**Kick-off memo: polishing robot**

Tap makers and small foundries still polish castings by hand. The work is dusty, and they can't find people for it. We will build them a floor-mounted six-axis industrial robot arm with a polishing head that controls its own pressing force. We plan 300 a year.

**Work**
- Payload 4 kg at the flange, head included. Reach 596 mm from the base axis to the wrist centre.
- Pressing force up to 30 N. Pad speed 3000 rpm.
- A quarter turn of the base, fully stretched, within 1 s.
- Base turn of at least 300°. The tool turns at least 600° in all, so that a long polishing path needs no unwinding.
- Repeatability ±0.05 mm.

**Place**
- The pedestal top is 220 mm square, with four M8 threads on a 160 mm square and 6 mm dowel holes at (62, 84) and (-62, -84) mm from its centre. Up to 100 mm may overhang at the rear, not counting the cabinet's plugs.
- Stations stand close together: with every axis at zero, nothing may be wider than 220 mm.
- Two fitters lift the arm with its head by hand: 32 kg at most.
- IP54, 0 to 45 °C. No line may hang outside the arm, where pad and workpiece would catch it.
- If power fails, no axis may drop, and the arm must still know its position afterwards.

**Interfaces**
- Tool flange to ISO 9409-1-31.5-4-M5; trade pads of about 120 mm with M14 thread.
- A separate cabinet supplies 200 V three-phase for each motor, and 24 V.
- Near the wrist, customers need two 4 mm air lines and an eight-pole M12 socket.

**Money and means**
The works cost aim is €9,000 without the cabinet, with at most €100,000 for tooling. We are a machine-building shop. Our mills reach one side of a piece per clamping, and two fitters build every arm.

## Design

**What the six axes must hold**

The worst weight case is the arm stretched level. I take the centre of the 4 kg head 0.21 m in front of the wrist centre. The link masses are estimates: about 12 kg beyond J2, centred 0.29 m out.

| Axis | Need | Rated / peak |
|---|---|---|
| J1 | 27 N m: 4.3 kg m² × 6.3 rad/s², a quarter turn in 1 s | 63 / 137 |
| J2 | 64 N m: 4 × 9.81 × 0.765 = 30, links 34 | 87 / 204 |
| J3 | 29 N m: 4 × 9.81 × 0.49 = 19, links 10 | 44 / 107 |
| J4 | 9 N m: 4 × 9.81 × 0.21 and the wrist, bent sideways | 16 / 34 |
| J5 | 9 N m: the same | 15 / 29 |
| J6 | 2.4 N m: the pad motor's peak | 3.7 / 12 |

With the head pointing up and pressing at 30 N, J2 needs 22 + 34 + 17 = 73 N m, still under 87.

**Decisions**

1. **Links: 275 and 280 mm, held in forks.** J2 stands 40 mm in front of J1, and J4 runs 25 mm above J3. Reach is 40 + 275 + √(280² + 25²) = 596 mm. Links side by side would be simpler to cast, but each joint would put a twisting load on one bearing. A fork holds the joint on both sides and gives two separate cheeks: belts on one, cables on the other.

2. **Motors beside the joints, driven by belts.** A 400 W motor is 108 mm long. In line with J2, outside its cheek at 53.5 mm, it would end 161 mm from the middle. With the cover 93 mm out on the other side that makes 254 mm, over the 220 allowed. So the J2, J3 and J5 motors lie across the links, inside the forks' width, 110, 137.5 and 93 mm from their joints. The widest place, over the shoulder covers' bosses, is 192 mm. Hollow frameless motors would also fit, but standard 60 and 40 mm frames suit the €9,000 better. J6 has no room for a belt; its 50 W motor drives directly.

3. **Strain wave reducers throughout.** The repeatability aim rules out gears with backlash. J1 and J4 are hollow units (80:1 and 50:1), so that the harness passes through their middle. J2 and J3 are closed 100:1 units with crossed roller bearings, with a thin ball bearing on the opposite side of the hub. At J5 a complete unit would widen the wrist, so I use a bare 80:1 gear set and put a ball bearing in each side of the wrist. With its circular spline as output it gives 81:1. At full joint speed every arm motor stays below 6000 rpm; J4, at 500°/s through 50 × 40/28, is the fastest at 5950.

4. **Brakes and absolute encoders on all six arm motors.** The brakes close without power. A lithium cell in the base keeps the turn counts. It sits behind its own lid and is changed with the cabinet on.

5. **Aluminium castings.** Welded boxes would need much fitting. Iron is 2.7 times as dense: roughly 10 kg of castings would become 27, and the arm too heavy to lift. Die casting would give thinner walls, but 13 dies at perhaps €30,000 come to €390,000 against a budget of €100,000. Sand casting in A356-T6 it is, with walls of about 4 to 5 mm, 3.5 mm in the flat of most covers, 1.2° draft and about 2 mm of stock on milled faces. At J2's 204 N m peak the closed waist of the upper arm, 88.5 × 67 mm, sees about 6 MPa (204,000 / 32,600 mm³), so the foundry sets its wall. The turret's floor is worked harder: about 50 MPa, an estimate to be tested. Sand-cast A356-T6 has a fatigue strength of only about 60 MPa, so this stress must be calculated before release.

6. **All lines inside.** The bundle is 22.6 mm across at J1 and passes a 24 mm sleeve. At J4 it has shrunk to 14 mm and passes a 15.4 mm sleeve, which stands 1 mm clear of the spinning hollow shaft. Clamps, clips and a grommet grip it on both sides of J1 to J4, so the twist stays in free lengths.

7. **A wound ribbon over J6.** The head needs 200 V and sensor signals through 600° of turn. Slip rings would allow endless turning, which nobody asks for, and bring contacts that wear. A flat ribbon of 1.42 m, wound between a drum on the wrist and a can in the head, gives 8 − 5.4 = 2.6 turns. J6 uses 2.

8. **The polishing head.** A six-axis force sensor sits between flange and spindle, so it feels the pad's force directly. At 30 N, friction 0.6 and a mean radius of 39 mm the pad needs 0.7 N m; the 300 W frameless motor gives 0.95 at 3000 rpm. The stator's end turns stand only 0.5 mm from the housing's shoulder, so it is bought potted and tested at 1500 V.

9. **Heat.** The J1 and J4 motors hang on cast posts inside their castings. Their plates are 5 mm bare aluminium, so that the heat passes through the posts into the casting. The J2, J3 and J5 plates are zinc plated steel, 4 or 3 mm thick.

**Making**
- Sand cast, milled and painted: base, turret, upper arm, elbow housing and cap, forearm, wrist and six side covers. Motor windows, belt rooms and cable ways come from the core.
- Turned from 7075: drive flanges and bearing journals. From 6061: pulleys, retainers, J6 motor adapter and seal cover, cable drum and most of the head. The head's bearing block and the outlet block are milled from 6061.
- Turned from 303 stainless: tool flange, pad spindle, J5 input shaft and J4 sleeve.
- Turned from acetal: J1 cable sleeve, cable bushes and the ribbon's can.
- Laser cut: connector, cable and bottom plates, lids, motor plates and clamps; the clamps are then bent. Gaskets are cut from 1 mm nitrile sheet.
- Bought: motors, reducers, belts, bearings, seals, force sensor, connectors and pads.

**Assembly**
1. Base: J1 reducer with its pulley from above; motor and belt from below.
2. Turret onto the J1 output, centred by a pilot and clocked by a diamond pin.
3. Upper arm, with reducer and support bearing already in its hub, between the turret's cheeks. Drive flange and journal then close the fork from outside, and the joint's motor and belt go in from the belt side. The elbow follows in the same way, with the J4 drive built in.
4. Forearm, then the wrist with its J6 drive, built on the bench.
5. Set J6's zero and fit the ribbon cassette. Thread the harness and grip it with the joints at mid travel.
6. Close the covers and build up the head. Each belt has been tensioned as it went on, and its motor plate tightened after that.

**Check against the brief**
- Payload and reach: met by calculation, 4 kg at 596 mm. The head weighs about 3.6 kg, so little is left for anything beside it.
- Pressing force and pad speed: met by calculation with the pad flat. On the pad's edge, 18 N of friction asks 18 × 0.059 = 1.06 N m of the spindle and 9 + 18 × 0.40 = 16 N m of J5, or of J4 with the wrist bent sideways. The spindle and J5 are then over their rated torque and J4 is at its limit, as are J2 and J3 (88 and 44 N m) with the arm level and the head tilted up 45°. All are under the peak, so edge work must be brief. Lasting edge work at 30 N is missed: J5 allows (15 − 9) / (0.6 × 0.40) = 25 N. Either the brief is limited to that, which is still to be agreed, or J5's gear set and the spindle motor must grow, and the drives of J2 to J4 with them, since they have no torque to spare for the added weight. Force control to be tested.
- Quarter turn: met by calculation, 0.65 s at J1's rated torque.
- Turning range: met, 340° at the base and 720° at the tool.
- Repeatability: to be tested.
- Pedestal: met. The foot is 194 × 190 mm, and the connectors overhang by 72 mm.
- Width: met, 192 mm.
- Mass: about 12 kg up to J2, 12 beyond it and 4 for the head make 28, which is the specified estimate. It is under 32; to be weighed.
- IP54 and 0 to 45 °C: to be tested.
- Power failure: position kept, met by battery-backed encoders. Every axis has a brake; their holding torque is to be tested.
- No outside lines, flange, pad thread, supply, air and M12 socket: met. The encoders' 5 V comes from the servo drives in the cabinet. The air and signal outlets sit on top of the forearm, 146 mm behind the wrist centre.
- Cost: not costed. Sand casting, standard motors and the bare J5 gear set serve it. Tooling: not costed; sand patterns serve it. Both need suppliers' quotes before release.
- Milling from one side: each fork's two seats take two clampings. How closely they must line up is still to be worked out.
- 300 a year with two fitters: not shown; the hours per arm must be added up.

**Weak spots, accepted or still open**
- The J1 and J4 belts ring the harness, which must be unplugged and drawn back to change them. J1's motor and belt are reached from below, so the arm comes off its pedestal.
- The hard stops catch an overrun at setting speed only. J4 and J6 have none and rely on the controller. The fence therefore stands outside the arm's whole reach, 0.596 + 0.40 = 1.0 m from J1's axis to the pad's face. Between stations it would push them 2 m apart, so one fence goes round the whole row, and opening its gate stops every arm inside. Neighbours can still strike each other there, and an overrun of J4 or J6 can tear the harness or the ribbon. Both points stay open: the controllers must keep each arm to its own zone, and the two axes need a stop or a safe limit in their drives.
- The forks and the pad can trap a hand, so the arm works behind a fence. Its gate has a lock that opens only when arms and pads stand still, since a pad has no brake and runs on, and a switch that keeps the torque off all seven drives of each arm and the brakes closed. For setting inside, only a held enabling switch gives one arm's six drives their torque back, at 250 mm/s at most; all this adds wiring in the cabinets.

The fence, the gate's lock and switch and the enabling switch are not parts of the arm, so the model only notes them. The manual sets the fence and its gate, and the cabinet's specification the circuits of the lock and both switches. No arm is released to run without them.

design.py (build123d, millimetres) builds the pieces and their assembly, and ends with product, the parts list, where each made piece names the folder of its shop programs. Its other words: bodies: what moves as one, the first standing still; joins: how the copies of a body hold; joints: a tree, each at 0 in the pose drawn; couples: gears, screws, belts and cables; cables: drawn only; order: each copy with the way it comes from, and how far; show: about six seconds of the product at work; stands: false if it is held, hung or bolted down; mounted: what a wall, door or bench holds; yearly: how many are made in a year; spec: the ratings, loads, sizes and flows of such a product; drives: what moves each axis; tools: tool points with their payload. Part 1 of 5:

FILE: design.py
"""Six-axis industrial arm, 4 kg at 596 mm reach, with a force-controlled polishing head.

The arm reaches toward -x. Belts run on the -y side of each fork, the harness on the +y side.
Sizes across a link are distances from its middle plane; outlines are (x, z) in the link's own frame.
"""
import math
from functools import cache
from types import SimpleNamespace as Sizes

from build123d import *


# ---- Axes
J2_AT = (-40, 330)
ARM_LENGTH = 275
J4_OFFSET = 25
FOREARM_LENGTH = 280
FLANGE_AT = 78
POSE = {"J1": 0, "J2": 20, "J3": 1, "J4": 0, "J5": 50, "J6": 0}
TRAVEL = {"J1": (-170, 170), "J2": (-80, 120), "J3": (-188, 50), "J4": (-170, 170), "J5": (-120, 120), "J6": (-360, 360)}

# ---- Castings and fastenings
WALL, COVER_WALL, FLOOR = 4.5, 3.5, 6
STOCK = 2
DRAFT = 1.2
SLOPE = math.tan(math.radians(DRAFT))
GASKET = 0.8  # 1 mm sheet, squeezed
LEAD_IN = 0.5
EDGE_BREAK = 0.3  # on the cut edges that a hand meets; it is not drawn
PLAY = 0.02  # off the spigot of each pilot
PITCH = {3: 0.5, 4: 0.7, 5: 0.8, 8: 1.25, 12: 1.5, 14: 2}
CLEAR = {3: 3.4, 4: 4.5, 5: 5.5, 8: 9}
HEAD = {3: 5.5, 4: 7, 5: 8.5, 8: 13}
COUNTERBORE = {3: 6, 4: 8, 5: 10}
THREAD_DEPTH = {3: 7, 4: 8.5, 8: 12}
SOCKET_KEY = {3: 2.5, 4: 3, 5: 4, 8: 6}
MOUNT_BOSS = Sizes(d=13, high=3, m=4, depth=5, pitch=25, under=2.5)  # pairs on the covers, for a user's hose clips
MARK = Sizes(wide=3, deep=1.5)  # zero slots for the gauge key
DOWEL = Sizes(d=3, long=8, deep=5, seat=2.97, head=2.97, land=1, waist=2, lead_in=0.4)  # a diamond pin clocks a bolted joint that a pilot centres

# ---- Motors: AC servos with brake and absolute encoder
FRAME_60 = Sizes(side=60, corner=9, pilot=50, pcd=70, m=4, flange=6, shaft=14, shoulder=4, brake=28, encoder=18, cap=44, key=5, key_long=10, end_m=5)
FRAME_40 = Sizes(side=40, corner=4, pilot=30, pcd=46, m=3, flange=5, shaft=8, shoulder=3.5, brake=22, encoder=15, cap=30, key=3, key_long=6, end_m=3)
MOTOR_400 = Sizes(frame=FRAME_60, stator=62, watts=400, grams=1400)
MOTOR_200 = Sizes(frame=FRAME_60, stator=44, watts=200, grams=1050)
MOTOR_100 = Sizes(frame=FRAME_40, stator=43, watts=100, grams=520)
MOTOR_50 = Sizes(frame=FRAME_40, stator=33, watts=50, grams=420)
PILOT_HIGH = 2.5
POWER_PLUG = Sizes(name="Motor plug", wide=13, long=12, high=6, nose=(11, 8), key=(1, 1), beside=-5.5)
SIGNAL_PLUG = Sizes(name="Signal plug", wide=9, long=8, high=6, nose=(6, 5), key=(-1, 1), beside=7.5)
SOCKET = Sizes(deep=3, behind=10, bevel=2)
SLIDE, PLATE_PAD = 1.5, 10  # how far the motor plates slide each way, and the pads under their screws

# ---- Belts and pulleys
HTD5 = Sizes(name="Large", pitch=5, wide=9, land=0.57, back=1.1, groove=3.3, deep=2.2, hub=3, hub_d=24, flange=1, face=10.5, rim=55, lid=1.5, teeth=32, frame=FRAME_60, neck=18, neck_at=-2, shank=14, shank_long=12, hub_face=-2, bolt=50)
HTD3 = Sizes(name="Small", pitch=3, wide=6, land=0.38, back=0.8, groove=1.9, deep=1.3, hub=6, hub_d=15, flange=1, face=7, rim=30, lid=1, teeth=28, frame=FRAME_40)
HTD3_WRIST = Sizes(**{**vars(HTD3), "name": "Wrist", "teeth": 32, "rim": 34}, shank=10, shank_long=7.8, hub_face=-3.5, bolt=30)
BELT_J1 = Sizes(form=HTD5, teeth=62, driven=32, angle=0)
BELT_J2 = Sizes(form=HTD5, teeth=76, driven=32, angle=-57.5)
BELT_J3 = Sizes(form=HTD5, teeth=87, driven=32, angle=-81.5)
BELT_J4 = Sizes(form=HTD3, teeth=63, driven=40, angle=-82)
BELT_J5 = Sizes(form=HTD3_WRIST, teeth=94, driven=32, angle=0)
KEYWAY_DEEP = {5: 2.3, 3: 1.4}  # in the hub, DIN 6885
LID_SPIGOT = 2

# ---- Strain wave reducers
UNIT_J1 = Sizes(size=25, ratio=80, od=115, ft=9, pcd=102, n=12, m=4, body=90, depth=27.5, out_z=21, length=55.5, bore=29, shaft=35, out_d=76, out_pcd=57, out_n=12, out_m=4, in_d=42, in_pcd=35.5)
UNIT_J4 = Sizes(size=17, ratio=50, od=84, ft=7, pcd=74, n=12, m=3, body=64, depth=28.5, out_z=20, length=56.5, bore=19, shaft=24, out_d=54, out_pcd=40, out_n=12, out_m=3, in_d=32, in_pcd=25.5)
UNIT_J2 = Sizes(size=25, ratio=100, od=110, ft=8, seat=13, pcd=102, n=12, m=4, body=90, length=37, out_d=76, out_pcd=57, out_n=12, out_m=4, pilot=40, thread=9, form=HTD5, shoulder=12.5)
UNIT_J3 = Sizes(size=20, ratio=100, od=90, ft=7, seat=11, pcd=83, n=12, m=3, body=74, length=33.5, out_d=62, out_pcd=46, out_n=8, out_m=4, pilot=32, thread=7.5, form=HTD5, shoulder=12.5)
UNIT_J5 = Sizes(size=17, ratio=80, od=60, ft=5, pcd=54, n=8, m=3, back=21.5, length=12.5, boss=2, out_pcd=25, out_n=8, out_m=3, pilot=18, hub=15, form=HTD3_WRIST, shoulder=0.5)
UNIT_J6 = Sizes(size=14, ratio=50, od=68, ft=11, pcd=60, n=12, m=3, pilot=48, nose=46, nose_high=7, out_z=19, out_d=36, out_pcd=13, out_n=6, out_m=3, out_pilot=26)
UNIT_SPIGOT = 1.5
OUTPUT_PROUD = 3.5  # of a hollow unit's output over its housing
OUTPUT_PILOT = 3
REAR_BOSS = Sizes(d=34, long=4)  # holds a hat unit's second input bearing

# ---- Forks: hub is the moving link's side, cheek the fork's inner face, seat the machined face outside it
FORK_J2 = Sizes(unit=UNIT_J2, hub=45, cheek=46.5, seat=53.5, bore=68, rim=90, rim_t=3.5, pcd=80, n=12, m=4, grip=6, hole=20)
FORK_J3 = Sizes(unit=UNIT_J3, hub=54, cheek=55.5, seat=62.5, bore=56, rim=73, rim_t=3.5, pcd=65, n=6, m=4, grip=6, hole=20)
FORK_J5 = Sizes(unit=UNIT_J5, hub=36.5, cheek=37.5, seat=42, bore=52, rim=64, rim_t=2, pcd=58, n=8, m=3, skirt=45)
CABLE_FORK_J5 = Sizes(hub=FORK_J5.hub, cheek=FORK_J5.cheek, seat=FORK_J5.seat, bore=44, rim=59, rim_t=2, pcd=52, n=6, m=3)
FORK_DOWEL, RIM_ROOM = 3, 0.6
BIG_SUPPORT = Sizes(fork=FORK_J3, d=40, od=52, wide=7, sunk=6, track=45, seal=55, seal_wide=5, shoulder=48, boss=63, boss_deep=18, hole=32, bush=27, bush_pcd=42, shim=0.5)
SMALL_SUPPORT = Sizes(fork=CABLE_FORK_J5, d=30, od=42, wide=7, sunk=0, track=33.5, seal=0, shoulder=38, hole=24, bush=21, bush_pcd=31, shim=0.5)
J5_BEARING = Sizes(d=50, od=62, wide=6, at=30)
INPUT_BEARING = Sizes(d=10, od=19, wide=5, shim=2, shoulder=16, nose=21.8)  # two, in the J5 drive flange; the outer one stands in a nose under the belt
INPUT_RING = Sizes(bore=16.1, od=19.6, t=1)  # in a groove between them
INPUT_WASHER = Sizes(od=18.6, bore=15.3, t=0.25, high=1.04, pressed=0.02)
INPUT_SHAFT = Sizes(collar=12.5, collar_t=0.8, seat=11, press=0.05, bell=23)  # the pulley is pressed on its end, and reaches back over the nose
SEAT_PRESS = 0.01  # each bearing is tight on one ring only
GREASE_LID = 1
J5_STOP = Sizes(d=5, hole=4.97, long=12, angle=30, groove=6, deep=5, thread=3)  # a pin in the cheek runs in a groove of the wrist
BUSH = Sizes(flange=2, flare=1.5, margin=4.5, m=3, thread=4.6)

# ---- Base
BASE_R, BASE_WALL, SEAM = 93, 5, 176
FOOT = Sizes(half=95, high=15.5, corner=10, bolts=80, m=8, bolt=30, seat=14, spot=18, dowel=6, dowel_x=62, pad=(18, 1.5), floor=9)
BOX = Sizes(half=51, back=155, low=7, top=150, bevel=(14, 17), under=8, keel=122, rim=8)
BOX_WINDOW = Sizes(half=40, low=22, top=130, corner=8)
BOX_SCREWS = [(y, z) for y in (-45, 45) for z in (24, 76, 128)]
DECK_Z = (150, 159)
HATCH = [(-60, 46), (76, 46), (90, 35), (109, 35)]
HATCH_LAP, HATCH_PLATE, HATCH_SUNK = 9, 2, 0.2
HATCH_SCREWS = [(x, s * y) for x, y in ((-45, 50.5), (12, 50.5), (68, 50.5), (113.5, 22)) for s in (1, -1)]
J1_POSTS = Sizes(at=[(x, y) for x in (47, 68) for y in (-38, 38)], m=5, d=12, rib=8, end=117, thread=9)  # they lead the motor's heat into the deck
PLATE_POSTS = Sizes(at=[(-47, -38), (-47, 38)], m=4, af=7, long=40, stud=6, top=146, boss=10)
CABLE_PLATE = Sizes(t=2, hole=30, bore=22, half=21, margin=7, corner=6)
J1_SEAL = Sizes(od=178, bore=168, sunk=4)
BUMPER = Sizes(x=103, d=14, high=14, m=8, stud=10)
J1_MARK = Sizes(wide=14, reach=10, proud=1, slot=4, long=7, deep=2.5)
PANEL = 5
CONNECTOR = Sizes(at=(-21, 66), d=38, long=20, flange=40, flange_t=2.5, hole=30, behind=14, screws=32, pins=[(27, 22), (19, 16), (11, 9), (0, 1)])
SIGNAL_CONNECTOR = Sizes(at=(23, 42), d=30, long=20, flange=33, flange_t=2.5, hole=24, behind=14, screws=26, pins=[(20, 16), (13, 11), (6, 5)])
BULKHEAD = Sizes(at=[(-30, 32), (-9, 32)], m=12, af=16, long=12, nut=4)
EARTH_AT = (24, 74)
EARTH_BOSS = Sizes(at=(101, 28), low=138, d=10, thread=6.5)
BOARD = Sizes(wide=74, high=44, thick=1.6, z=106, holes=(66, 36), post=20, post_d=4.2)
ENCODER_SOCKETS = [(20.5, -14.5), (-24, -5.5), (-8, -5.5), (8, -5.5), (24, -5.5), (-20.5, -14.5)]
TRUNK_SOCKET = (0, -15)
CELL_HOLDER = Sizes(at=(0, 10), holes=16.95)  # for a cell of 17 x 33.5, on the back of the board, where it faces the lid
BATTERY_LID = Sizes(size=(72, 40), t=3, corner=5, window=(54, 26), screws=(62, 30), m=3)

# ---- Turret: rim of the shoulder cover, edge of its flat, fullness of the round between them, swell of the back
SHOULDER_ROWS = [
    (-58.5, 193, -7, 193, 0.13, 0), (-59.5, 215, -17, 216, 0.3, 0), (-63, 240, -33, 245, 0.6, 0), (-72, 263, -49, 271, 0.8, 0),
    (-85, 286, -68, 297, 0.85, 0), (-97, 308.5, -78.5, 315, 0.85, 0), (-101, 330, -81.5, 331, 0.85, 0), (-93, 360.5, -76, 352, 0.85, 0),
    (-70.5, 383, -61, 367.5, 0.85, 0), (-40, 391, -40, 373, 0.85, 0), (-9.5, 383, -19, 367, 0.85, 0), (11, 363.5, -4, 352, 0.85, 0.02),
    (24.5, 338, 6, 330, 0.85, 0.09), (40.5, 300, 18, 295, 0.8, 0.5), (51, 262, 24, 260, 0.6, 0.85), (57, 225, 19, 225, 0.3, 0.97), (58.5, 193, 7, 193, 0.13, 1)]
SHOULDER = Sizes(rim=72, face=BASE_R, m=4, seat=4, boss=11, wall=5, sill=5)
SHOULDER_SCREWS = [(-46, 208), (-62, 261), (-88, 307), (-71, 374), (3, 362), (36, 290), (49.5, 201.5)]
SHOULDER_BOSSES = (-24.5, 292)
SKIRT = Sizes(low=SEAM + 1, top=193, floor=185, hub=190, hub_r=42, faced=65, wall=5.5, pocket=(48, 66))
BROW = [(BASE_R, 193), (91.5, 197), (86, 200.5), (56, 215)]
J1_LUG = Sizes(reach=103, half=7, top=191)
DECK = Sizes(tilt=10, below=63.5, front=(-62, 243), wall=5, hole=70, recess=78)
DECK_LEDGE = Sizes(at=(-47, 260), d=6)  # a bead across the turret, under the arm's hub
J2_STOP = Sizes(r=(64, 81), angles=[(-12, 3), (238, 252)], inner=39.5, out=54)  # backward and forward
J2_GAUGE = Sizes(angle=60, r=(58, 66), boss=10, d=4, high=6, deep=8)  # a pin through the cable cheek into the arm sets J2's zero
J2_MOTOR_TURN = 190
J2_PLATE_SCREWS = [(-24, 222), (-28, 252), (14, 282)]
TURRET_WINDOW = Sizes(x=(-37, 46), z=(203, 262), corner=10)
TURRET_CLAMP = Sizes(at=(-32, 274), turn=0, pad=60.5, wide=22, high=22, thread=8.5, screw=8)
J1_SLEEVE = Sizes(od=27, bore=24, pilot=37, flange=48, flange_t=2, long=78, pcd=43)

# ---- Upper arm, from J2
HUB_R = 61
NECK_ROWS = [(15, -57, 57, 41, 14), (35, -48, 57, 36, 9), (55, -38, 57, 33, 7), (75, -31.5, 57, 33.5, 7), (95, -28, 58, 39, 8),
             (115, -26.5, 59, 48, 9), (135, -26.5, 60, 53, 8), (155, -27, 60, 54, 7), (172, -28, 60, 54, 7)]  # z, front, back, half width, corner
ARM = Sizes(top_r=50, low_r=45, front_r=340, back_r=520, rim=72, face=88, edge=14, m=4, seat=4, boss=11)
ARM_SCREWS = [(-40, 262), (-18, 145), (16, 101), (58, 146), (43.5, 268), (4, 318)]
ARM_BOSSES = (7.5, 217)
SADDLE = [(-50, 146), (-27, 160), (-8, 172), (30, 187), (90, 183)]
SCOOP = Sizes(r=95, start=(-28, 101), lean=10.5)
J2_LUG = Sizes(r=(69.5, 79.5), angle=(86, 109), root=30, out=52, pad=Sizes(name="Stop pad", wide=9, long=12, thick=3))
J3_LUG = Sizes(r=(55, 65), angle=(147.5, 171.5), root=49, out=61.5, pad=Sizes(name="Elbow stop pad", wide=9, long=8, thick=3))
J3_TRACK = Sizes(r=(53, 67), angles=[(-44.5, 12), (200, 225.5)], out=62.5)  # their ends are the stop faces
J3_STOP = Sizes(r=(54, 66), long=16, inner=53, out=62)
J3_TAB = Sizes(r=(45, 54), angles=(84, 96), out=61)  # carries the arm's half of J3's zero slot
J3_PLATE_HOLES = Sizes(along=(52, 84), across=14)  # from the motor; inside the belt's loop, where a key reaches them
ARM_CLAMP = Sizes(at=(20, 193), turn=0, pad=68, wide=15, high=16, thread=8.5, screw=8)
J2_MARKS = Sizes(angles=(152, 172), d=4, deep=4)

# ---- Elbow, from J3
ELBOW = Sizes(half=50, front=-81.5, front_wall=8.5, back=51, top=74, chin=-24, low=-50, edge=5, boss=49.5)
ELBOW_BENDS = Sizes(chin=-70, belly=-34, crown=26, nape=41)
ELBOW_BLEND = Sizes(x=-9, a=53, b=47, high=3)
BELLY_HOLES = Sizes(down=9, y=(8, 38), m=4, depth=5, boss=10, boss_high=9)  # blind, for a user's hose clip
ELBOW_WINDOW = Sizes(half=37, z=(-43, 30), corner=8)
ELBOW_CAP = Sizes(half=49, z=(-50, 40), corner=8, high=11, edge=7, m=3, seat=4, boss=10)
CAP_SCREWS = [(y, z) for y in (-43, 43) for z in (-43, 33)]
J4_POSTS = Sizes(at=[(-18, -32), (30, -8)], m=4, d=10, rib=7, end=-35, thread=8.5)  # they lead the motor's heat into the walls
CLIP = Sizes(band=12, t=0.8, liner=1.5, wide=14.4, lip=0.8, bend=1.5, gap=0.2, reach=7, end=6, m=5, hole=5.3, washer=(10, 1), screw=12, boss=12, thread=10.5)  # rubber-lined P-clips on cast bosses
ELBOW_CLIP = Sizes(name="Elbow clip", d=15, run=6.74, arc=293, grams=(6.6, 1.6), at=(4, 24), seat=22, boss_long=10, rib=6)  # on a rib from the roof; its screw is reached behind the cap
J3_MARK_Z = (52.5, 61)
J4_MARK = Sizes(z=18, long=7)
J4_SLEEVE = Sizes(od=17, bore=15.4, pilot=22, nose=5, flange=34, flange_t=3.5, web=2, long=75, pcd=28, m=3)  # screwed to the forearm, 1 mm clear of the hollow shaft

# ---- Forearm, from the wrist centre
FORE = Sizes(nose=38.5, high=49, level=176, half=50, edge=5, wall=4, rim=47, face=55, cover_edge=6, ramp=18, m=3, seat=4, boss=8, bulkhead=7, faced=48)
FORE_BACK = FOREARM_LENGTH + ELBOW.front - 1
FORE_SEAT = FOREARM_LENGTH + ELBOW.front - UNIT_J4.out_z
FORE_SCREWS = [(x, s * z) for x, z in ((-13.5, 32.3), (69, 40.5), (166, 44)) for s in (1, -1)]
FORE_BOSSES = (61.5, 22)
THROAT = [(61, 27.5), (96, 44.5), (120, 56.5)]
THROAT_HOLE = 52
GROMMET_LIP = 1.5
J5_PLATE_SCREWS = [(x, z) for x in (93, 111) for z in (-28, 28)]
BELT_POCKET = Sizes(wide=36, floor=52.6)
OUTLET = Sizes(x=146, long=44, wide=40, seat=50, high=9, corner=4, air=(-9, 8), socket=11, screws=(37, 33), window=(36, 28))  # the window passes the inner air fittings however their hexagons stand
CLAMP = Sizes(t=1, band=12, holes=36, foot=46)
FOREARM_CLAMP = Sizes(at=(45, 0), turn=90, pad=43, wide=22, high=7, thread=5.5, screw=6)
FOREARM_CLIP = Sizes(name="Forearm clip", d=14, run=6.48, arc=292, grams=(6.3, 1.5), at=(145, 4), seat=-34)  # on a boss of the floor; its screw is reached through the outlet's window
TOOL_JUNCTION = Sizes(at=(103, -31), pad=22, pad_t=8, long=15, wide=14, high=24, grip=18, m=3, sockets=(6.5, 18.5))  # where the cassette's leads meet the harness
J5_MARK = Sizes(z=38.5, long=7)

# ---- Wrist and flange, along J6 from the wrist centre
WRIST = Sizes(r=38.5, nose=68, front=42, pocket=43, pocket_end=-17, tail=32, tail_end=-31.5, recess=54, thread=10)
NOSE_NOTCHES = Sizes(count=4, turn=45, d=3, long=8)
J6_MOTOR_AT, J6_UNIT_AT = 40, 47
J6_SHORT_ANGLES = (90, 180, 270)  # these screws hold the J6 drive together; the seven long ones hold it on the wrist
LEAD_HOLE = Sizes(d=3.6, angles=(30, -30), slant=19, long=28)
LEAD_BUSH = Sizes(hole=5, bore=3.2, collar=6.5)  # seals a tool lead between seal cover and drum
J6_DOWEL = Sizes(d=3, angle=75, deep=5)
SEAL_COVER = Sizes(t=5, neck=52, high=13, seal=48, seal_wide=4)
TOOL_FLANGE = Sizes(d=40, recess=20, recess_deep=6, pcd=31.5, m=5, deep=8, pin=5, pin_deep=7)  # ISO 9409-1-31.5-4-M5
J6_MARK = Sizes(angle=-15, long=6)

# ---- Polishing head, along J6 from the wrist centre: diameter and where that step ends
HEAD_TOP = 74
CUP_STEPS = [(98, 104), (108, 123), (128, 158)]
CUP = Sizes(roof=98, pilot=2, wall=2.5, screws=96, heads=42, recess=(44, 92), floor=91, lead_in=0.3, shoulder=3, pin_deep=5.5)  # the tool pin's hole is blind, which keeps the pin in the flange
HEAD_SEAL = Sizes(od=124, bore=114, sunk=4)
# A flat ribbon, wound like a clock spring, takes the head's power and signals over J6. Its drum stands on the wrist, and its can turns with the cup.
RIBBON = Sizes(t=1, wide=9, turns=6.625)  # 1.42 m: 8 turns when tight on the drum and 5.4 when it lies in the can, for the 2 that J6 needs
DRUM = Sizes(at=66.5, bore=45, hub=48, rim=91, floor=79.5, top=89, m=3, heads=70.5, turn=75, pocket=10, pocket_deep=4, pocket_angle=32)
DRUM_SEAL = Sizes(bore=80, wide=4, free=78.4, heel=87.5, lip=0.5)
CAN = Sizes(od=91.7, bore=88.5, play=0.2, lid=1.5, access=6.5)
CAN_LUG = Sizes(r=40.3, half=7, wide=10.6, wall=1.5, lead_r=42, lead_angle=4, lead_hole=3.4)  # stands in a window of the cup's roof
SENSOR = Sizes(d=80, bore=44, inner=62, end=129, nose=6, pcd=71, inner_pcd=53, m=4, plug_angle=60)
CARRIER = Sizes(d=122, top=162, end=172, web=4, pcd=110, pilot=100, spigot=2, spigot_bore=40, lead=-41, lead_hole=8, lead_bore=5, earth=(40, 0))
JUNCTION = Sizes(at=(0, 37), long=24, wide=12, high=13, grip=10, m=3)
DISH = Sizes(groove=(114, 175), d=120, end=192, cone=(79, 68, 202), floor=5, sunk=5, counterbore=7.5, pcd=44, hole=24, spigot=2, spigot_d=30)
BALL = Sizes(neck=(71, 208), belly=(99, 236), waist=(88, 258), steps=[(86, 264), (82, 271), (76, 281)], roof=211, hollows=[(76, 216, 243), (88, 226, 243)])
BLOCK = Sizes(side=80, bevel=10, end=331, spigot=3, pcd=68, sunk=12, bore=30, pocket=(20.5, 36.5), rib=11, corner=5.2, floor=4)
SPINDLE_MOTOR = Sizes(od=60, stack=25, long=34, gap_d=43, gap=0.6, bore=33, rim=1.8, at=247)
SPINDLE = Sizes(d=17, od=35, wide=10, collar=22, sleeve=13, m=14, end=371, thread=22, recess=(28, 25), seal=6)
WAVE_WASHER = Sizes(od=34.6, bore=29, t=0.4, high=1.7, pressed=0.04)
NUT = Sizes(m=SPINDLE.m, af=21, nut=7)  # ISO 4035
NOSE = Sizes(d=68, top=333, web=351, end=373.5, wall=5, hub=28, floor=339, flats=62, flats_from=359)
PAD = Sizes(d=118, back=374, end=402, edge=6, hub=26, thread=16)  # its hub has the M14 thread of polishers

# ---- Harness
# Inside the arm the lines are twisted cores with thin ETFE walls in a slip wrap, without a jacket
HEAVY_CABLE, LIGHT_CABLE = 4.6, 4  # three phases and earth of 0.5 or 0.35 mm2, and two brake cores of 0.2
CABLE, SENSOR_LEAD = 3.6, 3  # screened pairs
TOOL_LEAD = 3.2  # three phases and earth of 0.25 mm2
STATOR_LEAD = 1.4  # the spindle motor's three flying leads
AIR_TUBE, EARTH_WIRE = 4, 2.4
TERMINAL = Sizes(wide=8, reach=8, t=0.8, barrel=4, high=7)
LOCK_WASHER = Sizes(bore=4.3, d=8, t=0.5)  # DIN 6797 A
POWER, SIGNAL = "orange plastic", "grey plastic"
# The bundle: two thin tool leads in the middle, a ring of lines round them, and the lines of J2 and J3 outside, at these angles
LAY = Sizes(outer=9, j2=(45, 285), j3=(85, 245), middle=25)  # J4's lines lie opposite the ring's middle; in the J4 sleeve the ring closes without them
RING = ["J5 power", "J5 signal", "J6 signal", "J6 power", "Air 2", "Air 1", "User", "J4 power", "J4 signal"]
BEND = Sizes(shoulder=23, elbow=18, forearm=19, single=3.05)  # radii of the bundle, and of one cable in diameters
LANE = Sizes(y=38.2, pitch=4.7, x=(109, 38), loop=-55, spread=8)  # beside the J1 motor, and on into a service loop under the cable plate
# Corners of the ways, each in its link's frame
ARM_BOW = [(35, 73, 223), (35, 77, 254)]
ELBOW_LOOP = [(0, 20, 0), (-15, 23, 22), (-21, 42, 60), (-20, -32, 60), (24, -35, 60)]
ELBOW_RETURN = [(-1, 35, 51), (-8, -2, 42), (-24, 0, J4_OFFSET)]
FOREARM_COIL = [(153, 0, 0), (141, 42, -54), (137, 43, 45), (154, 2, 20), (152, -43, 56)]
CLIP_RUNS = Sizes(elbow=(-27, 31), forearm=-46)  # from a clip's middle to the corners before and behind it
PANEL_LOOPS = {  # how far a lead runs straight from the panel, its corners, and its straight end; with these loops the plate comes 100 off the base
    "J1 power": (28, [(129, -38, 107), (125, 3, 126), (132, -9, 77)], 16),
    "J1 signal": (36, [(120, -9, 60), (136, -15, 17), (140, 20, 21), (139, 26, 45)], 15),
    "Earth": (36, [(123, -27, 106), (122, -22, 137), (119, 10, 133), (117, 15, 120)], 14)}
TAILS = {  # the same from a clip
    "J4 power": (26, [(52, 13, 9), (46, -11, 27)], 10), "J4 signal": (8, [(51, 37, 1), (48, -3, 14)], 16),
    "J5 power": (8, [(134, 25, -13)], 5), "J5 signal": (27, [(132, 21, -1)], 6),
    "J6 power": (8, [(122, 27, -8)], 14), "J6 signal": (4, [(119, 28, -23)], 14),
    "Air 1": (6, [(139, 26, -11)], 6), "Air 2": (6, [(127, 31, -9), (131, 23, 5)], 10), "User": (5, [(140, 27, -14), (160, 10, 24)], 4),
    "Tool power": (7, [], 7), "Tool signal": (3, [], 20)}
WRIST_WAYS = [(21.5, 6.5, [(27, 20), (11, 21)]), (17.5, 2.2, [(21, 25), (-6, 22)]),
              (-17.5, -2, [(19, -24), (4, -31)]), (-21, -6, [(16, -24), (-10, -28)])]  # beside the J5 encoder, in the clamp, and the bow's corners


# ---------------------------------------------------------------- Drawing aids
ADD, CUT, KEEP = Mode.ADD, Mode.SUBTRACT, Mode.INTERSECT
PLAN, SIDE, END = Plane.XY, Plane.XZ, Plane.YZ  # SIDE is offset toward the belts
CENTRE = [(0, 0)]


def polar(r, angle, about=(0, 0)):
    return about[0] + r * math.cos(math.radians(angle)), about[1] + r * math.sin(math.radians(angle))


def circle_of(pcd, count, start=0, about=(0, 0)):
    return [polar(pcd / 2, start + k * 360 / count, about) for k in range(count)]


def corners(wide, high, about=(0, 0)):
    return [(about[0] + a * wide / 2, about[1] + b * high / 2) for a, b in ((1, 1), (-1, 1), (-1, -1), (1, -1))]


def both_sides(points):
    """An outline that is symmetric about its first axis, from its upper half."""
    return [*points, *((a, -b) for a, b in reversed(points))]


def outline(points, radius=0, grow=0):
    with BuildSketch() as sketch:
        with BuildLine():
            Polyline(*points, close=True)
        make_face()
        if grow:
            offset(amount=grow, kind=Kind.INTERSECTION)
        if radius:
            fillet(sketch.vertices(), radius)
    return sketch.sketch


def oblong(a, b, radius=0):
    return outline([(a[0], b[0]), (a[1], b[0]), (a[1], b[1]), (a[0], b[1])], radius)


def discs(d, at=CENTRE):
    with BuildSketch() as sketch:
        with Locations(*at):
            Circle(d / 2)
    return sketch.sketch


def annulus(inner, outer):
    with BuildSketch() as sketch:
        Circle(outer / 2)
        Circle(inner / 2, mode=CUT)
    return sketch.sketch


def slot(a, b, wide):
    with BuildSketch() as sketch:
        SlotCenterPoint(((a[0] + b[0]) / 2, (a[1] + b[1]) / 2), b, wide)
    return sketch.sketch


def curved_slot(r, angles, wide):
    with BuildSketch() as sketch:
        SlotArc(Edge.make_circle(r, start_angle=angles[0], end_angle=angles[1]), wide)
    return sketch.sketch


def sector(radii, angles, about=(0, 0)):
    with BuildSketch() as sketch:
        with BuildLine():
            inner, outer = (CenterArc(about, r, angles[0], angles[1] - angles[0]) for r in radii)
            Line(inner @ 0, outer @ 0)
            Line(inner @ 1, outer @ 1)
        make_face()
    return sketch.sketch


def prism(sketch, plane, start, end, mode=ADD, taper=0):
    """Extrudes the sketch from one height over the plane to another."""
    return extrude(plane.offset(start) * sketch, amount=abs(end - start), dir=plane.z_dir * math.copysign(1, end - start), taper=taper, mode=mode)


def holes(d, plane, start, end, at=CENTRE):
    prism(discs(d, at), plane, start, end, CUT)


def countersink_d(m):
    return round(2.24 * m + 0.1, 1)


def countersinks(m, plane, top, at, way=-1):
    """Seats for ISO 10642 heads, flush with the face at top."""
    prism(discs(countersink_d(m), at), plane, top, top + way * 0.62 * m, CUT, taper=45)


def seat(d, plane, mouth, floor, at=CENTRE):
    """A bore with its lead-in."""
    holes(d, plane, mouth, floor, at)
    prism(discs(d + 2 * LEAD_IN, at), plane, mouth, mouth + math.copysign(LEAD_IN, floor - mouth), CUT, taper=45)


def drafted(sketch, half, edge=0):
    """A side outline drawn out both ways from the parting plane, with draft and a round edge."""
    with BuildPart() as block:
        prism(sketch, SIDE, 0, half, taper=DRAFT)
        if edge:
            fillet(block.faces().sort_by(Axis.Y)[0].edges(), edge)
        mirror(about=SIDE)
    return block.part


def chamfered(points, size=LEAD_IN):
    """A turned profile (radius, height), anticlockwise, with its square outside corners broken."""
    result = []
    for before, corner, after in zip(points[-1:] + points, points, points[1:] + points[:1]):
        a, b = Vector(corner) - Vector(before), Vector(after) - Vector(corner)
        if corner[0] > 0 and a.normalized().cross(b.normalized()).Z > 0.99 and min(a.length, b.length) > 2.5 * size:
            result += [tuple(Vector(corner) - a.normalized() * size)[:2], tuple(Vector(corner) + b.normalized() * size)[:2]]
        else:
            result.append(corner)
    return result


def stepped(outside, inside, size=LEAD_IN):
    """A turned profile from two lists of (diameter, from, to), both with rising heights."""
    points = [(d / 2, z) for d, a, b in outside for z in (a, b)] + [(d / 2, z) for d, a, b in reversed(inside) for z in (b, a)]
    return chamfered(points, size) if size else points


def steps_from(start, steps):
    return [(d, a, b) for (d, b), a in zip(steps, [start, *(b for _, b in steps)])]


def key_outline(frame, level=0):
    straight = (frame.key_long - frame.key) / 2
    return slot((0, level - straight), (0, level + straight), frame.key)


def key_floor(frame, shaft):
    return shaft / 2 - 0.6 * frame.key


def keyway(frame, shaft, level):
    """A DIN 6885 keyway on the +x side of a shaft along z."""
    prism(key_outline(frame, level), END, key_floor(frame, shaft), shaft / 2, CUT)


def hub_keyway(frame, shaft, start, end):
    prism(oblong((0, shaft / 2 + KEYWAY_DEEP[frame.key]), (-frame.key / 2, frame.key / 2)), PLAN, start, end, CUT)


def turned(profile, mode=ADD, plane=PLAN):
    """Revolves a profile of (radius, height) about the plane's normal."""
    revolve(plane * (Plane.XZ * outline(profile)), axis=Axis(plane.origin, plane.z_dir), mode=mode)


def pitch_radius(form, teeth):
    return teeth * form.pitch / (2 * math.pi)


def centres(belt):
    """Distance between the pulleys of a belt."""
    big, small = pitch_radius(belt.form, belt.driven), pitch_radius(belt.form, belt.form.teeth)
    free = belt.teeth * belt.form.pitch - math.pi * (big + small)
    return (free + math.sqrt(free ** 2 - 8 * (big - small) ** 2)) / 4


J3_AT = (0, ARM_LENGTH)
J4_AT = (0, J4_OFFSET)
J1_MOTOR_AT = polar(centres(BELT_J1), BELT_J1.angle)
J2_MOTOR_AT = polar(centres(BELT_J2), BELT_J2.angle, J2_AT)
J3_MOTOR_AT = polar(centres(BELT_J3), BELT_J3.angle, J3_AT)
J3_PLATE_SCREWS = [polar(side * J3_PLATE_HOLES.across, BELT_J3.angle + 90, polar(-along, BELT_J3.angle, J3_MOTOR_AT)) for along in J3_PLATE_HOLES.along for side in (1, -1)]
J4_MOTOR_AT = polar(centres(BELT_J4), BELT_J4.angle, J4_AT)
J5_MOTOR_AT = polar(centres(BELT_J5), BELT_J5.angle)
J1_OUTPUT = DECK_Z[1] + UNIT_J1.out_z
J5_MOTOR_FACE = FORK_J5.hub + UNIT_J5.shoulder - FRAME_40.shoulder
DECK_PLANE = Plane(origin=(J2_AT[0], 0, J2_AT[1]), x_dir=(1, 0, 0), z_dir=(0, 0, 1)).rotated((0, -DECK.tilt, 0)).offset(-DECK.below)
DECK_PLANE = DECK_PLANE.shift_origin(DECK_PLANE.origin + DECK_PLANE.x_dir * (-DECK_PLANE.origin.X / DECK_PLANE.x_dir.X))  # on the J1 axis
HAND = Plane(origin=(0, 0, 0), x_dir=(0, 1, 0), z_dir=(-1, 0, 0))  # along J6, in the wrist
LEADS_AT = [polar(UNIT_J6.pcd / 2, angle) for angle in LEAD_HOLE.angles]  # the tool leads take the place of two of the J6 reducer's screws
LEAD_PLANES = [Plane(HAND.location * Pos(*at, WRIST.front) * Rot(-math.copysign(LEAD_HOLE.slant, at[1]), 0, 0)) for at in LEADS_AT]


def pair(at, pitch):
    return [(at[0] - pitch / 2, at[1]), (at[0] + pitch / 2, at[1])]


def clamp_holes(clamp):
    return circle_of(CLAMP.holes, 2, clamp.turn, clamp.at)


def output_dowel(unit):
    return [polar(unit.out_pcd / 2, 180 / unit.out_n)]


def fork_screws(fork, at=(0, 0)):
    return circle_of(fork.pcd, fork.n, 0, at)


def fork_dowel(fork, at=(0, 0)):
    return [polar(fork.pcd / 2, 180 + 180 / fork.n, at)]


# ---------------------------------------------------------------- Features that the links share
def cheek_pads(fork, support, at):
    """In a core: the pads for the drive flange and the journal, and the cored bores through them."""
    for side, flange in ((1, fork), (-1, support.fork)):
        prism(discs(flange.rim - 1, [at]), SIDE, side * (fork.cheek + 1), side * (fork.seat + STOCK), CUT)
        prism(discs(flange.bore - 2 * STOCK, [at]), SIDE, side * (fork.cheek - 1), side * (fork.seat + STOCK + 1))


def cheek_seats(fork, support, at, rim):
    """Machines both cheeks of a fork."""
    for side, flange in ((1, fork), (-1, support.fork)):
        holes(flange.rim + RIM_ROOM, SIDE, side * fork.seat, side * rim, [at])
        seat(flange.bore, SIDE, side * fork.seat, side * (fork.cheek - 1), [at])
        holes(flange.m, SIDE, side * fork.seat, side * (fork.cheek - 1), fork_screws(flange, at))
    holes(DOWEL.seat, SIDE, fork.seat, fork.cheek - 1, fork_dowel(fork, at))  # the dowel is pressed into the cheek


def small_pads(points, level):
    """In a core: pads with stock for the screws of a motor plate."""
    prism(discs(PLATE_PAD, points), SIDE, level - 2, level + STOCK - 0.5, CUT)


def small_seats(points, m, level, through):
    holes(PLATE_PAD + 1, SIDE, level, level + STOCK, points)
    holes(m, SIDE, level, through, points)


def clamp_pad(clamp, fork):
    """In a core: the rib that the harness is clamped on."""
    prism(slot(*clamp_holes(clamp), CLAMP.band), SIDE, -fork.cheek - 1, -clamp.pad - STOCK + 0.5, CUT)


def clamp_seat(clamp):
    prism(slot(*clamp_holes(clamp), CLAMP.band + 4), SIDE, -clamp.pad, -clamp.pad - STOCK, CUT)
    holes(4, SIDE, -clamp.pad, clamp.thread - clamp.pad, clamp_holes(clamp))


def hub_rings(fork, support):
    """In a core: the rings that carry a reducer and its support bearing, and the cored bores through them."""
    unit, out = fork.unit, fork.hub + STOCK + 1
    prism(discs(unit.od + 12), SIDE, fork.hub - unit.seat - unit.thread, out, CUT)
    prism(discs(support.boss), SIDE, support.boss_deep - fork.hub, -out, CUT)
    prism(discs(unit.body - 2 * STOCK), SIDE, fork.hub - unit.seat - 10, out)
    prism(discs(unit.od - STOCK), SIDE, fork.hub - unit.seat + STOCK, out)
    prism(discs(support.shoulder), SIDE, support.boss_deep + 1 - fork.hub, -out)


def hub_faces(fork, support, reach):
    """Machines the two sides of a hub, out to the radius reach, and the support bearing's seat."""
    for side in (1, -1):
        holes(2 * reach, SIDE, side * fork.hub, side * (fork.hub + STOCK + 1))
    if support.seal:
        seat(support.seal, SIDE, -fork.hub, support.seal_wide + 0.5 - fork.hub)
    seat(support.od - SEAT_PRESS, SIDE, (support.seal_wide + 0.5 if support.seal else 0) - fork.hub, support.sunk + support.wide - fork.hub)


def hub_seats(fork, support, reach):
    unit, level = fork.unit, fork.hub - fork.unit.seat
    hub_faces(fork, support, reach)
    seat(unit.od + 1, SIDE, fork.hub, level)
    seat(unit.body, SIDE, level, level - 10)
    holes(unit.m, SIDE, level, level - unit.thread, circle_of(unit.pcd, unit.n))


def motor_window(frame, at, turn):
    with BuildSketch() as window:
        with Locations(at):
            RectangleRounded(frame.side + 2 * SLIDE + 2, frame.side + 2 * SLIDE + 2, frame.corner + 2, rotation=turn)
    return window.sketch


def stop_lug(lug):
    prism(sector(lug.r, lug.angle), SIDE, lug.root, lug.out, taper=DRAFT)


# ---------------------------------------------------------------- Base
HATCH_SEAT = HATCH_SUNK + HATCH_PLATE + GASKET
FOOT_DOWELS = [(-FOOT.dowel_x, -FOOT.bolts - 4), (FOOT.dowel_x, FOOT.bolts + 4)]


def hatch_outline(grow=0):
    return outline(both_sides(HATCH), 8 + grow / 2, grow)


def box_section(grow=0):
    """The rear box, seen from behind."""
    half, (inward, down) = BOX.half, BOX.bevel
    right = [(half - BOX.under, BOX.low), (half, BOX.low + BOX.under), (half, BOX.top - down), (half - inward, BOX.top)]
    return [*right, *((-y, z) for y, z in reversed(right))]


@cache
def base_skin():
    under = -STOCK - FOOT.half * SLOPE
    with BuildPart() as foot:
        prism(oblong((-FOOT.half - STOCK, FOOT.half + STOCK), (under, FOOT.high + STOCK)), SIDE, 0, FOOT.half, taper=DRAFT)
        fillet(foot.faces().sort_by(Axis.Y)[0].edges().filter_by(lambda e: e.length < 30), FOOT.corner)
        mirror(about=SIDE)
        for x, y in FOOT_DOWELS:  # low pads round the dowel holes
            half, high = FOOT.pad[0] / 2, FOOT.high + STOCK + FOOT.pad[1]
            prism(oblong((x - half, x + half), (FOOT.floor, high)), SIDE, 0, -y - math.copysign(half, y), taper=DRAFT)
    with BuildPart() as box:
        prism(outline(box_section(), 3, 2 * SLOPE), END, 40, BOX.back + 6)
        add(drafted(oblong((30, BOX.back + STOCK + 1), (BOX.low, BOX.top)), BOX.half + 1), mode=KEEP)
    with BuildPart() as base:
        prism(discs(2 * BASE_R), PLAN, FOOT.floor, SEAM + 6)
        prism(slot((BASE_R - 10, 0), (BUMPER.x, 0), BUMPER.d + 2), PLAN, BOX.top - 4, SEAM + 6)
        prism(slot((0, SEAM - J1_MARK.reach + J1_MARK.wide / 2), (0, SEAM + 10), J1_MARK.wide), SIDE, BASE_R - 3, BASE_R + J1_MARK.proud, taper=10)
        add(drafted(oblong((-2 * BASE_R, 2 * BASE_R), (0, SEAM - under)), BASE_R + 5), mode=KEEP)
        add([foot.part, box.part, drafted(oblong((FOOT.half - 10, BOX.keel + 1), (under, BOX.low + 6)), BOX.half - 1)])
    return base.part


@cache
def base_room():
    with BuildPart() as room:
        prism(discs(2 * (BASE_R - BASE_WALL)), PLAN, FOOT.floor, DECK_Z[0])
        fillet(room.edges().filter_by(GeomType.CIRCLE), 3)
        prism(outline(box_section(), 2, -WALL), END, 40, BOX.back - BOX.rim)
        prism(oblong((-BOX_WINDOW.half, BOX_WINDOW.half), (BOX_WINDOW.low, BOX_WINDOW.top), BOX_WINDOW.corner), END, BOX.back - BOX.rim - 1, BOX.back + 5)
        prism(hatch_outline(), PLAN, -6, BOX.low + WALL + 8)
        prism(discs(UNIT_J1.body - 2 * STOCK), PLAN, DECK_Z[0] - 1, SEAM)
        prism(discs(2 * (BASE_R - BASE_WALL - 1)), PLAN, DECK_Z[1] + STOCK - 0.5, SEAM + 6)
        prism(discs(J1_POSTS.d, J1_POSTS.at), PLAN, J1_POSTS.end - STOCK + 0.5, DECK_Z[0], CUT)
        for a, b in zip(J1_POSTS.at, J1_POSTS.at[2:]):
            prism(slot(a, b, J1_POSTS.rib), PLAN, J1_POSTS.end + STOCK, DECK_Z[0], CUT)
        prism(discs(PLATE_POSTS.boss, PLATE_POSTS.at), PLAN, PLATE_POSTS.top - STOCK + 0.5, DECK_Z[0], CUT)
        prism(discs(9, BOX_SCREWS), END, BOX.back - THREAD_DEPTH[4] - 4.5, BOX.back - 1, CUT)
        prism(discs(8, HATCH_SCREWS), PLAN, FOOT.floor - 1, HATCH_SEAT + THREAD_DEPTH[3] + 4, CUT)
        prism(discs(EARTH_BOSS.d, [EARTH_BOSS.at]), PLAN, EARTH_BOSS.low - STOCK + 0.5, BOX.top, CUT)
    return room.part


FOOT_BOLTS = corners(2 * FOOT.bolts, 2 * FOOT.bolts)


J1_MARK_AT = [(0, J1_MARK.deep - J1_MARK.slot / 2 - BASE_R - J1_MARK.proud), (0, -BASE_R - 6)]


def make_base():
    with BuildPart() as base:
        add(base_skin())
        add(base_room(), mode=CUT)
        split(bisect_by=PLAN, keep=Keep.TOP)
        split(bisect_by=PLAN.offset(SEAM), keep=Keep.BOTTOM)
        split(bisect_by=END.offset(BOX.back), keep=Keep.BOTTOM)
        holes(CLEAR[FOOT.m], PLAN, 0, FOOT.seat, FOOT_BOLTS)
        holes(FOOT.spot, PLAN, FOOT.seat, FOOT.high + 3, FOOT_BOLTS)
        holes(FOOT.dowel, PLAN, 0, FOOT.high + 3, FOOT_DOWELS)
        prism(hatch_outline(HATCH_LAP), PLAN, 0, HATCH_SEAT, CUT)
        holes(3, PLAN, 0, HATCH_SEAT + THREAD_DEPTH[3], HATCH_SCREWS)
        holes(2 * (BASE_R - BASE_WALL - 1.5), PLAN, DECK_Z[1], SEAM)
        seat(J1_SEAL.od, PLAN, SEAM, SEAM - J1_SEAL.sunk)
        seat(UNIT_J1.body, PLAN, DECK_Z[1], DECK_Z[0])
        holes(UNIT_J1.m, PLAN, DECK_Z[1], DECK_Z[0], circle_of(UNIT_J1.pcd, UNIT_J1.n))
        holes(J1_POSTS.d + 1, PLAN, J1_POSTS.end, J1_POSTS.end - STOCK, J1_POSTS.at)
        holes(J1_POSTS.m, PLAN, J1_POSTS.end, J1_POSTS.end + J1_POSTS.thread, J1_POSTS.at)
        holes(PLATE_POSTS.boss + 2, PLAN, PLATE_POSTS.top, PLATE_POSTS.top - STOCK, PLATE_POSTS.at)
        holes(PLATE_POSTS.m, PLAN, DECK_Z[1], PLATE_POSTS.top, PLATE_POSTS.at)
        holes(BUMPER.m, PLAN, SEAM, SEAM - THREAD_DEPTH[BUMPER.m], [(BUMPER.x, 0)])
        holes(4, END, BOX.back, BOX.back - THREAD_DEPTH[4], BOX_SCREWS)
        holes(EARTH_BOSS.d + 2, PLAN, EARTH_BOSS.low, EARTH_BOSS.low - STOCK, [EARTH_BOSS.at])
        holes(4, PLAN, EARTH_BOSS.low, EARTH_BOSS.low + EARTH_BOSS.thread, [EARTH_BOSS.at])
        prism(slot(*J1_MARK_AT, J1_MARK.slot), PLAN, SEAM, SEAM - J1_MARK.long, CUT)
    return base.part


# ---------------------------------------------------------------- Turret and shoulder covers
def shoulder_section(points, level, inset=0, low=SKIRT.top):
    """A section of the shoulder: one curve over the top, closed by a sill."""
    rim = [Vector(row[:2]) for row in SHOULDER_ROWS]
    run = [sum((b - a).length for a, b in zip(rim[:k], rim[1:k + 1])) for k in range(len(rim))]
    curve = Edge.make_spline([Vector(p) for p in points], parameters=run)
    ways = [curve.tangent_at(Vector(p)) for p in points]
    moved = [Vector(p) + Vector(t.Y, -t.X) * inset for p, t in zip(points, ways)]
    moved = [Vector(moved[0].X, low), *moved[1:-1], Vector(moved[-1].X, low)]
    return SIDE.offset(level) * Face(Wire([Edge.make_spline(moved, parameters=run), Edge.make_line(moved[-1], moved[0])]))


def turret_points(level):
    """The turret's side outline at a distance from its middle: the back swells out to the base's circle."""
    swell = math.sqrt((BASE_R - 0.3) ** 2 - level ** 2) - SHOULDER_ROWS[-1][0]
    return [(x + share * swell, z) for x, z, *_, share in SHOULDER_ROWS]


def turret_body(inset, low, half):
    levels = [half * k / 6 for k in range(7)]
    with BuildPart() as body:
        loft([shoulder_section(turret_points(min(u, SHOULDER.rim + 1.5)), u, inset + (u - SHOULDER.rim) * SLOPE * (inset == 0), low) for u in levels])
        mirror(about=SIDE)
    return body.part


def shoulder_rim(inset=0, low=SKIRT.top):
    return SIDE.to_local_coords(shoulder_section([row[:2] for row in SHOULDER_ROWS], 0, inset, low))


def turret_gap(grow=0):
    """Side outline of the gap between the cheeks."""
    deck = [DECK_PLANE.from_local_coords((x, 0, 0)) for x in (-43, 100)]
    return outline([(-120, DECK.front[1]), DECK.front, *((p.X, p.Z) for p in deck), (deck[1].X, 410), (-120, 410)], grow=grow)


def j2_stops(mode):
    for angles in J2_STOP.angles:
        prism(sector(J2_STOP.r, angles, J2_AT), SIDE, J2_STOP.inner, J2_STOP.out, mode, DRAFT)


def gauge_ends(about=(0, 0)):
    return [polar(r, J2_GAUGE.angle, about) for r in J2_GAUGE.r]


@cache
def turret_skin():
    under = SKIRT.low - STOCK - BASE_R * SLOPE
    with BuildPart() as brow:
        with BuildSketch(Plane.XZ):
            with BuildLine():
                ThreePointArc(*BROW[:3])
                Polyline(*BROW[2:], (BROW[3][0], SKIRT.top), BROW[0])
            make_face()
        revolve(axis=Axis.Z)
        prism(oblong((-BASE_R - 1, -55), (-BASE_R, BASE_R)), PLAN, SKIRT.top, 220, KEEP)
    with BuildPart() as turret:
        prism(discs(2 * BASE_R), PLAN, under - 1, SKIRT.top)
        add(drafted(oblong((-J1_LUG.reach, 5 - BASE_R), (under - 1, J1_LUG.top)), J1_LUG.half))
        prism(slot((0, SKIRT.low - 10), (0, SKIRT.low + J1_MARK.reach - J1_MARK.wide / 2), J1_MARK.wide), SIDE, BASE_R - 3, BASE_R + J1_MARK.proud, taper=10)
        add(drafted(oblong((-2 * BASE_R, 2 * BASE_R), (under, 220)), BASE_R + 5), mode=KEEP)
        add(brow.part)
        for side in (1, -1):
            prism(outline([(side * (SHOULDER.rim + 3), SKIRT.top), (side * 100, SKIRT.top), (side * 100, SKIRT.top - (97 - SHOULDER.rim) * SLOPE)]), END, -BASE_R, BASE_R, CUT)
        add(turret_body(0, SKIRT.top, SHOULDER.rim + 1))
        j2_stops(ADD)
        prism(slot(*gauge_ends(J2_AT), J2_GAUGE.boss), SIDE, 1 - FORK_J2.cheek, -FORK_J2.cheek - J2_GAUGE.high, taper=DRAFT)
    return turret.part


@cache
def turret_gap_core():
    with BuildPart() as gap:
        add(drafted(turret_gap(), FORK_J2.cheek))
        prism(discs(DECK.recess), DECK_PLANE, 2, -GROMMET_LIP)
        prism(discs(DECK_LEDGE.d, [DECK_LEDGE.at]), SIDE, -FORK_J2.cheek - 1, FORK_J2.cheek + 1, CUT)
        j2_stops(CUT)
    return gap.part

@cache
def turret_room():
    fork, well, hub = FORK_J2, BASE_R - SKIRT.wall, SKIRT.hub + STOCK - 0.5
    with BuildPart() as sump:
        turned([(0, hub), (SKIRT.hub_r, hub), (well, SKIRT.floor), (well, SKIRT.top), (BROW[3][0] - 4, BROW[3][1] - 4), (0, BROW[3][1] - 4)])
        prism(sector((40, well - 3), (-45, 45)), PLAN, SKIRT.top, SKIRT.top + SHOULDER.sill + 1)
        prism(oblong((-BASE_R, BASE_R), (-fork.cheek, fork.cheek)), PLAN, SKIRT.low, 220, KEEP)
        for side in (1, -1):  # pockets outside the cheeks' webs, which stand on the floor
            prism(oblong((-SKIRT.pocket[0], SKIRT.pocket[0]), (side * (fork.cheek + FLOOR), side * SKIRT.pocket[1]), 4), PLAN, SKIRT.floor + 2, SKIRT.top + SHOULDER.sill + 1)
    with BuildPart() as webs:
        for side in (1, -1):
            prism(oblong((-120, 120), (SKIRT.low, 410)), SIDE, side * fork.cheek, side * (fork.cheek + FLOOR))
        prism(motor_window(FRAME_60, J2_MOTOR_AT, J2_MOTOR_TURN), SIDE, 0, SHOULDER.rim, CUT)
        prism(oblong(TURRET_WINDOW.x, TURRET_WINDOW.z, TURRET_WINDOW.corner), SIDE, 0, -SHOULDER.rim, CUT)
        prism(turret_gap(DECK.wall), SIDE, -fork.cheek, fork.cheek)
    with BuildPart() as room:
        add(turret_body(SHOULDER.wall, SKIRT.top + SHOULDER.sill, SHOULDER.rim + 2))
        add(webs.part, mode=CUT)
        add(sump.part)
        for side in (1, -1):
            prism(discs(SHOULDER.boss, SHOULDER_SCREWS), SIDE, side * (fork.cheek + 1), side * (SHOULDER.rim + 3), CUT)
        cheek_pads(fork, BIG_SUPPORT, J2_AT)
        small_pads(J2_PLATE_SCREWS, fork.seat)
        clamp_pad(TURRET_CLAMP, fork)
        prism(discs(DECK.hole), DECK_PLANE, -8, 1)
        prism(discs(J1_SLEEVE.pilot - 2 * STOCK), PLAN, SKIRT.low - 6, hub + 1)
    return room.part


def make_turret():
    fork, face = FORK_J2, SHOULDER.rim - GASKET
    with BuildPart() as turret:
        add(turret_skin())
        add(turret_gap_core(), mode=CUT)
        add(turret_room(), mode=CUT)
        split(bisect_by=PLAN.offset(SKIRT.low), keep=Keep.TOP)
        seat(UNIT_J1.out_d + PLAY, PLAN, SKIRT.low, J1_OUTPUT)
        holes(DOWEL.seat, PLAN, J1_OUTPUT, J1_OUTPUT + DOWEL.deep, output_dowel(UNIT_J1))
        holes(J1_SLEEVE.pilot, PLAN, SKIRT.low, SKIRT.hub)
        holes(SKIRT.faced, PLAN, SKIRT.hub, SKIRT.hub + STOCK)
        holes(CLEAR[UNIT_J1.out_m], PLAN, SKIRT.low, SKIRT.hub, circle_of(UNIT_J1.out_pcd, UNIT_J1.out_n))
        holes(3, PLAN, SKIRT.low, SKIRT.hub, circle_of(J1_SLEEVE.pcd, 2, 75))
        for side in (1, -1):
            prism(oblong((-120, 120), (SKIRT.top, 410)), SIDE, side * face, side * BASE_R, CUT)
            holes(SHOULDER.m, SIDE, side * face, side * (face - THREAD_DEPTH[SHOULDER.m]), SHOULDER_SCREWS)
        cheek_seats(fork, BIG_SUPPORT, J2_AT, face)
        small_seats(J2_PLATE_SCREWS, 4, fork.seat, fork.cheek)
        clamp_seat(TURRET_CLAMP)
        holes(J2_GAUGE.d, SIDE, -fork.cheek, -fork.cheek - J2_GAUGE.high, gauge_ends(J2_AT)[1:])
        prism(slot(*J1_MARK_AT, J1_MARK.slot), PLAN, SKIRT.low, SKIRT.low + J1_MARK.long, CUT)
    return turret.part


def shoulder_dome(inset, high, low):
    """The round of the shoulder cover; at its foot it runs into the base's cylinder."""
    sections = []
    for k in range(9):
        t = math.sin(math.radians(90 * k / 8))
        shares = [1 - math.sqrt((1 - t) * (1 + row[4] * t)) for row in SHOULDER_ROWS]
        points = [(x + (fx - x) * w, z + (fz - z) * w) for (x, z, fx, fz, *_), w in zip(SHOULDER_ROWS, shares)]
        sections.append(shoulder_section(points, high * t, inset * (1 - 0.8 * t ** 4), low + high * t * SLOPE))
    with BuildPart() as dome:
        loft(sections)
    return dome.part


def cover_casting(dome, room, cover, screws, bosses, high):
    """The outside and the hollow of a cover, with its rim on the SIDE plane."""
    at = pair(bosses, MOUNT_BOSS.pitch) if bosses else []
    with BuildPart() as hollow:
        add(room)
        prism(discs(cover.boss + 1, screws), SIDE, high, -1, CUT, taper=DRAFT)
        if at:
            prism(discs(MOUNT_BOSS.d - 2, at), SIDE, high, high - COVER_WALL - MOUNT_BOSS.under, CUT, taper=5)
    with BuildPart() as skin:
        add(dome)
        if at:
            prism(discs(MOUNT_BOSS.d + 1.5, at), SIDE, high - 1.5, high + MOUNT_BOSS.high, taper=15)
    return Sizes(skin=skin.part, room=hollow.part, m=cover.m, seat=cover.seat, screws=screws, bosses=at, high=high)


def drilled_cover(cast):
    with BuildPart() as cover:
        add(cast.skin)
        add(cast.room, mode=CUT)
        holes(CLEAR[cast.m], SIDE, 0, cast.high, cast.screws)
        holes(COUNTERBORE[cast.m], SIDE, cast.seat, cast.high + 1, cast.screws)
        if cast.bosses:
            holes(MOUNT_BOSS.m, SIDE, cast.high + MOUNT_BOSS.high, cast.high + MOUNT_BOSS.high - MOUNT_BOSS.depth, cast.bosses)
    return cover.part


def other_hand(piece):
    with BuildPart() as mirrored:
        mirror(piece, about=SIDE)
    return mirrored.part


@cache
def shoulder_cover_casting():
    high = SHOULDER.face - SHOULDER.rim
    dome, room = shoulder_dome(0, high, SKIRT.top + 0.5), shoulder_dome(SHOULDER.wall, high - COVER_WALL - 0.5, SKIRT.top + SHOULDER.sill)
    return cover_casting(dome, room, SHOULDER, SHOULDER_SCREWS, SHOULDER_BOSSES, high)


@cache
def make_shoulder_belt_cover():
    return drilled_cover(shoulder_cover_casting())


def make_shoulder_cable_cover():
    return other_hand(make_shoulder_belt_cover())


# ---------------------------------------------------------------- Upper arm and its covers
def arm_outline(grow=0):
    """The cheek round J3 and its motor: two circles, a hollow front and a full back."""
    top, low = Vector(J3_AT), Vector(J3_MOTOR_AT)
    span, along = (low - top).length, (low - top).normalized()
    ends = []
    for radius, sign in ((ARM.front_r, 1), (ARM.back_r, -1)):
        to_top, to_low = radius + sign * ARM.top_r, radius + sign * ARM.low_r
        reach = (to_top ** 2 - to_low ** 2 + span ** 2) / (2 * span)
        centre = top + along * reach + Vector(along.Y, -along.X) * math.sqrt(to_top ** 2 - reach ** 2)
        ends.append([centre + (p - centre).normalized() * (radius - sign * grow) for p in (top, (top + low) / 2, low)])
    front, back = ends
    with BuildSketch() as cheek:
        with BuildLine():
            ThreePointArc(*front)
            ThreePointArc(front[2], low + along * (ARM.low_r + grow), back[2])
            ThreePointArc(*back)
            ThreePointArc(back[0], top - along * (ARM.top_r + grow), front[0])
        make_face()
    return cheek.sketch


def neck(inset):
    sections = []
    for z, front, back, half, corner in NECK_ROWS[:-1] if inset else NECK_ROWS:
        front, back, half = front + inset * (1.2 if z < 60 else 1), back - inset, half - inset * (1.1 if z > 90 else 1)
        lean = half * SLOPE
        with BuildSketch() as section:
            Polygon((front, 0), (front + lean, -half), (back - lean, -half), (back, 0), (back - lean, half), (front + lean, half), align=None)
            fillet([v for v in section.vertices() if abs(v.Y) > 1], max(corner - inset, 3))
        sections.append(PLAN.offset(z) * section.sketch.face())
    with BuildPart() as part:
        loft(sections)
    return part.part


J3_STOPS = [(J3_TRACK.angles[0][0] - J3_STOP.long, J3_TRACK.angles[0][0]), (J3_TRACK.angles[1][1], J3_TRACK.angles[1][1] + J3_STOP.long)]


def arm_gap(grow=0):
    """What is open between the cheeks: the room above the saddle, and the scoop that the forearm folds into."""
    half = FORK_J3.cheek + (FLOOR if grow else 0)
    lean = Plane(origin=(SCOOP.start[0], 0, SCOOP.start[1]), x_dir=(0, 1, 0), z_dir=(math.sin(math.radians(SCOOP.lean)), 0, math.cos(math.radians(SCOOP.lean))))
    with BuildPart() as gap:
        prism(discs(2 * (SCOOP.r + grow), [(0, SCOOP.r)]), lean, -20, 80)
        add(drafted(oblong((-50, 20), (SCOOP.start[1] - 15, 190)), FORK_J3.cheek - 8), mode=KEEP)
        add(drafted(outline([*SADDLE, (SADDLE[-1][0], 345), (-70, 345), (-70, SADDLE[0][1])], grow=grow), half))
        for start, end in J3_TRACK.angles:
            prism(sector((J3_TRACK.r[0] - grow, J3_TRACK.r[1] + grow), (start - grow, end + grow), J3_AT), SIDE, FORK_J3.cheek - 1, J3_TRACK.out + (COVER_WALL if grow else 0))
        for angles in [] if grow else J3_STOPS:
            prism(sector(J3_STOP.r, angles, J3_AT), SIDE, J3_STOP.inner, FORK_J3.cheek, CUT)
    return gap.part


@cache
def upper_arm_skin():
    with BuildPart() as arm:
        add(drafted(discs(2 * HUB_R + 1), FORK_J2.hub + STOCK))
        add(neck(0))
        add(drafted(arm_outline(ARM.rim * SLOPE), ARM.rim + 1))
        stop_lug(J2_LUG)
        prism(sector((J3_STOP.r[0] - 2, J3_STOP.r[1] + 0.5), (J3_STOPS[1][0] - 1, J3_STOPS[1][1] + 1), J3_AT), SIDE, J3_STOP.inner - 1, J3_STOP.out, taper=DRAFT)
        prism(sector(J3_TAB.r, J3_TAB.angles, J3_AT), SIDE, FORK_J3.cheek - 1, J3_TAB.out, taper=DRAFT)
        prism(slot(*gauge_ends(), J2_GAUGE.boss), SIDE, -J2_LUG.root, 0.5 - FORK_J2.hub, taper=DRAFT)
    return arm.part
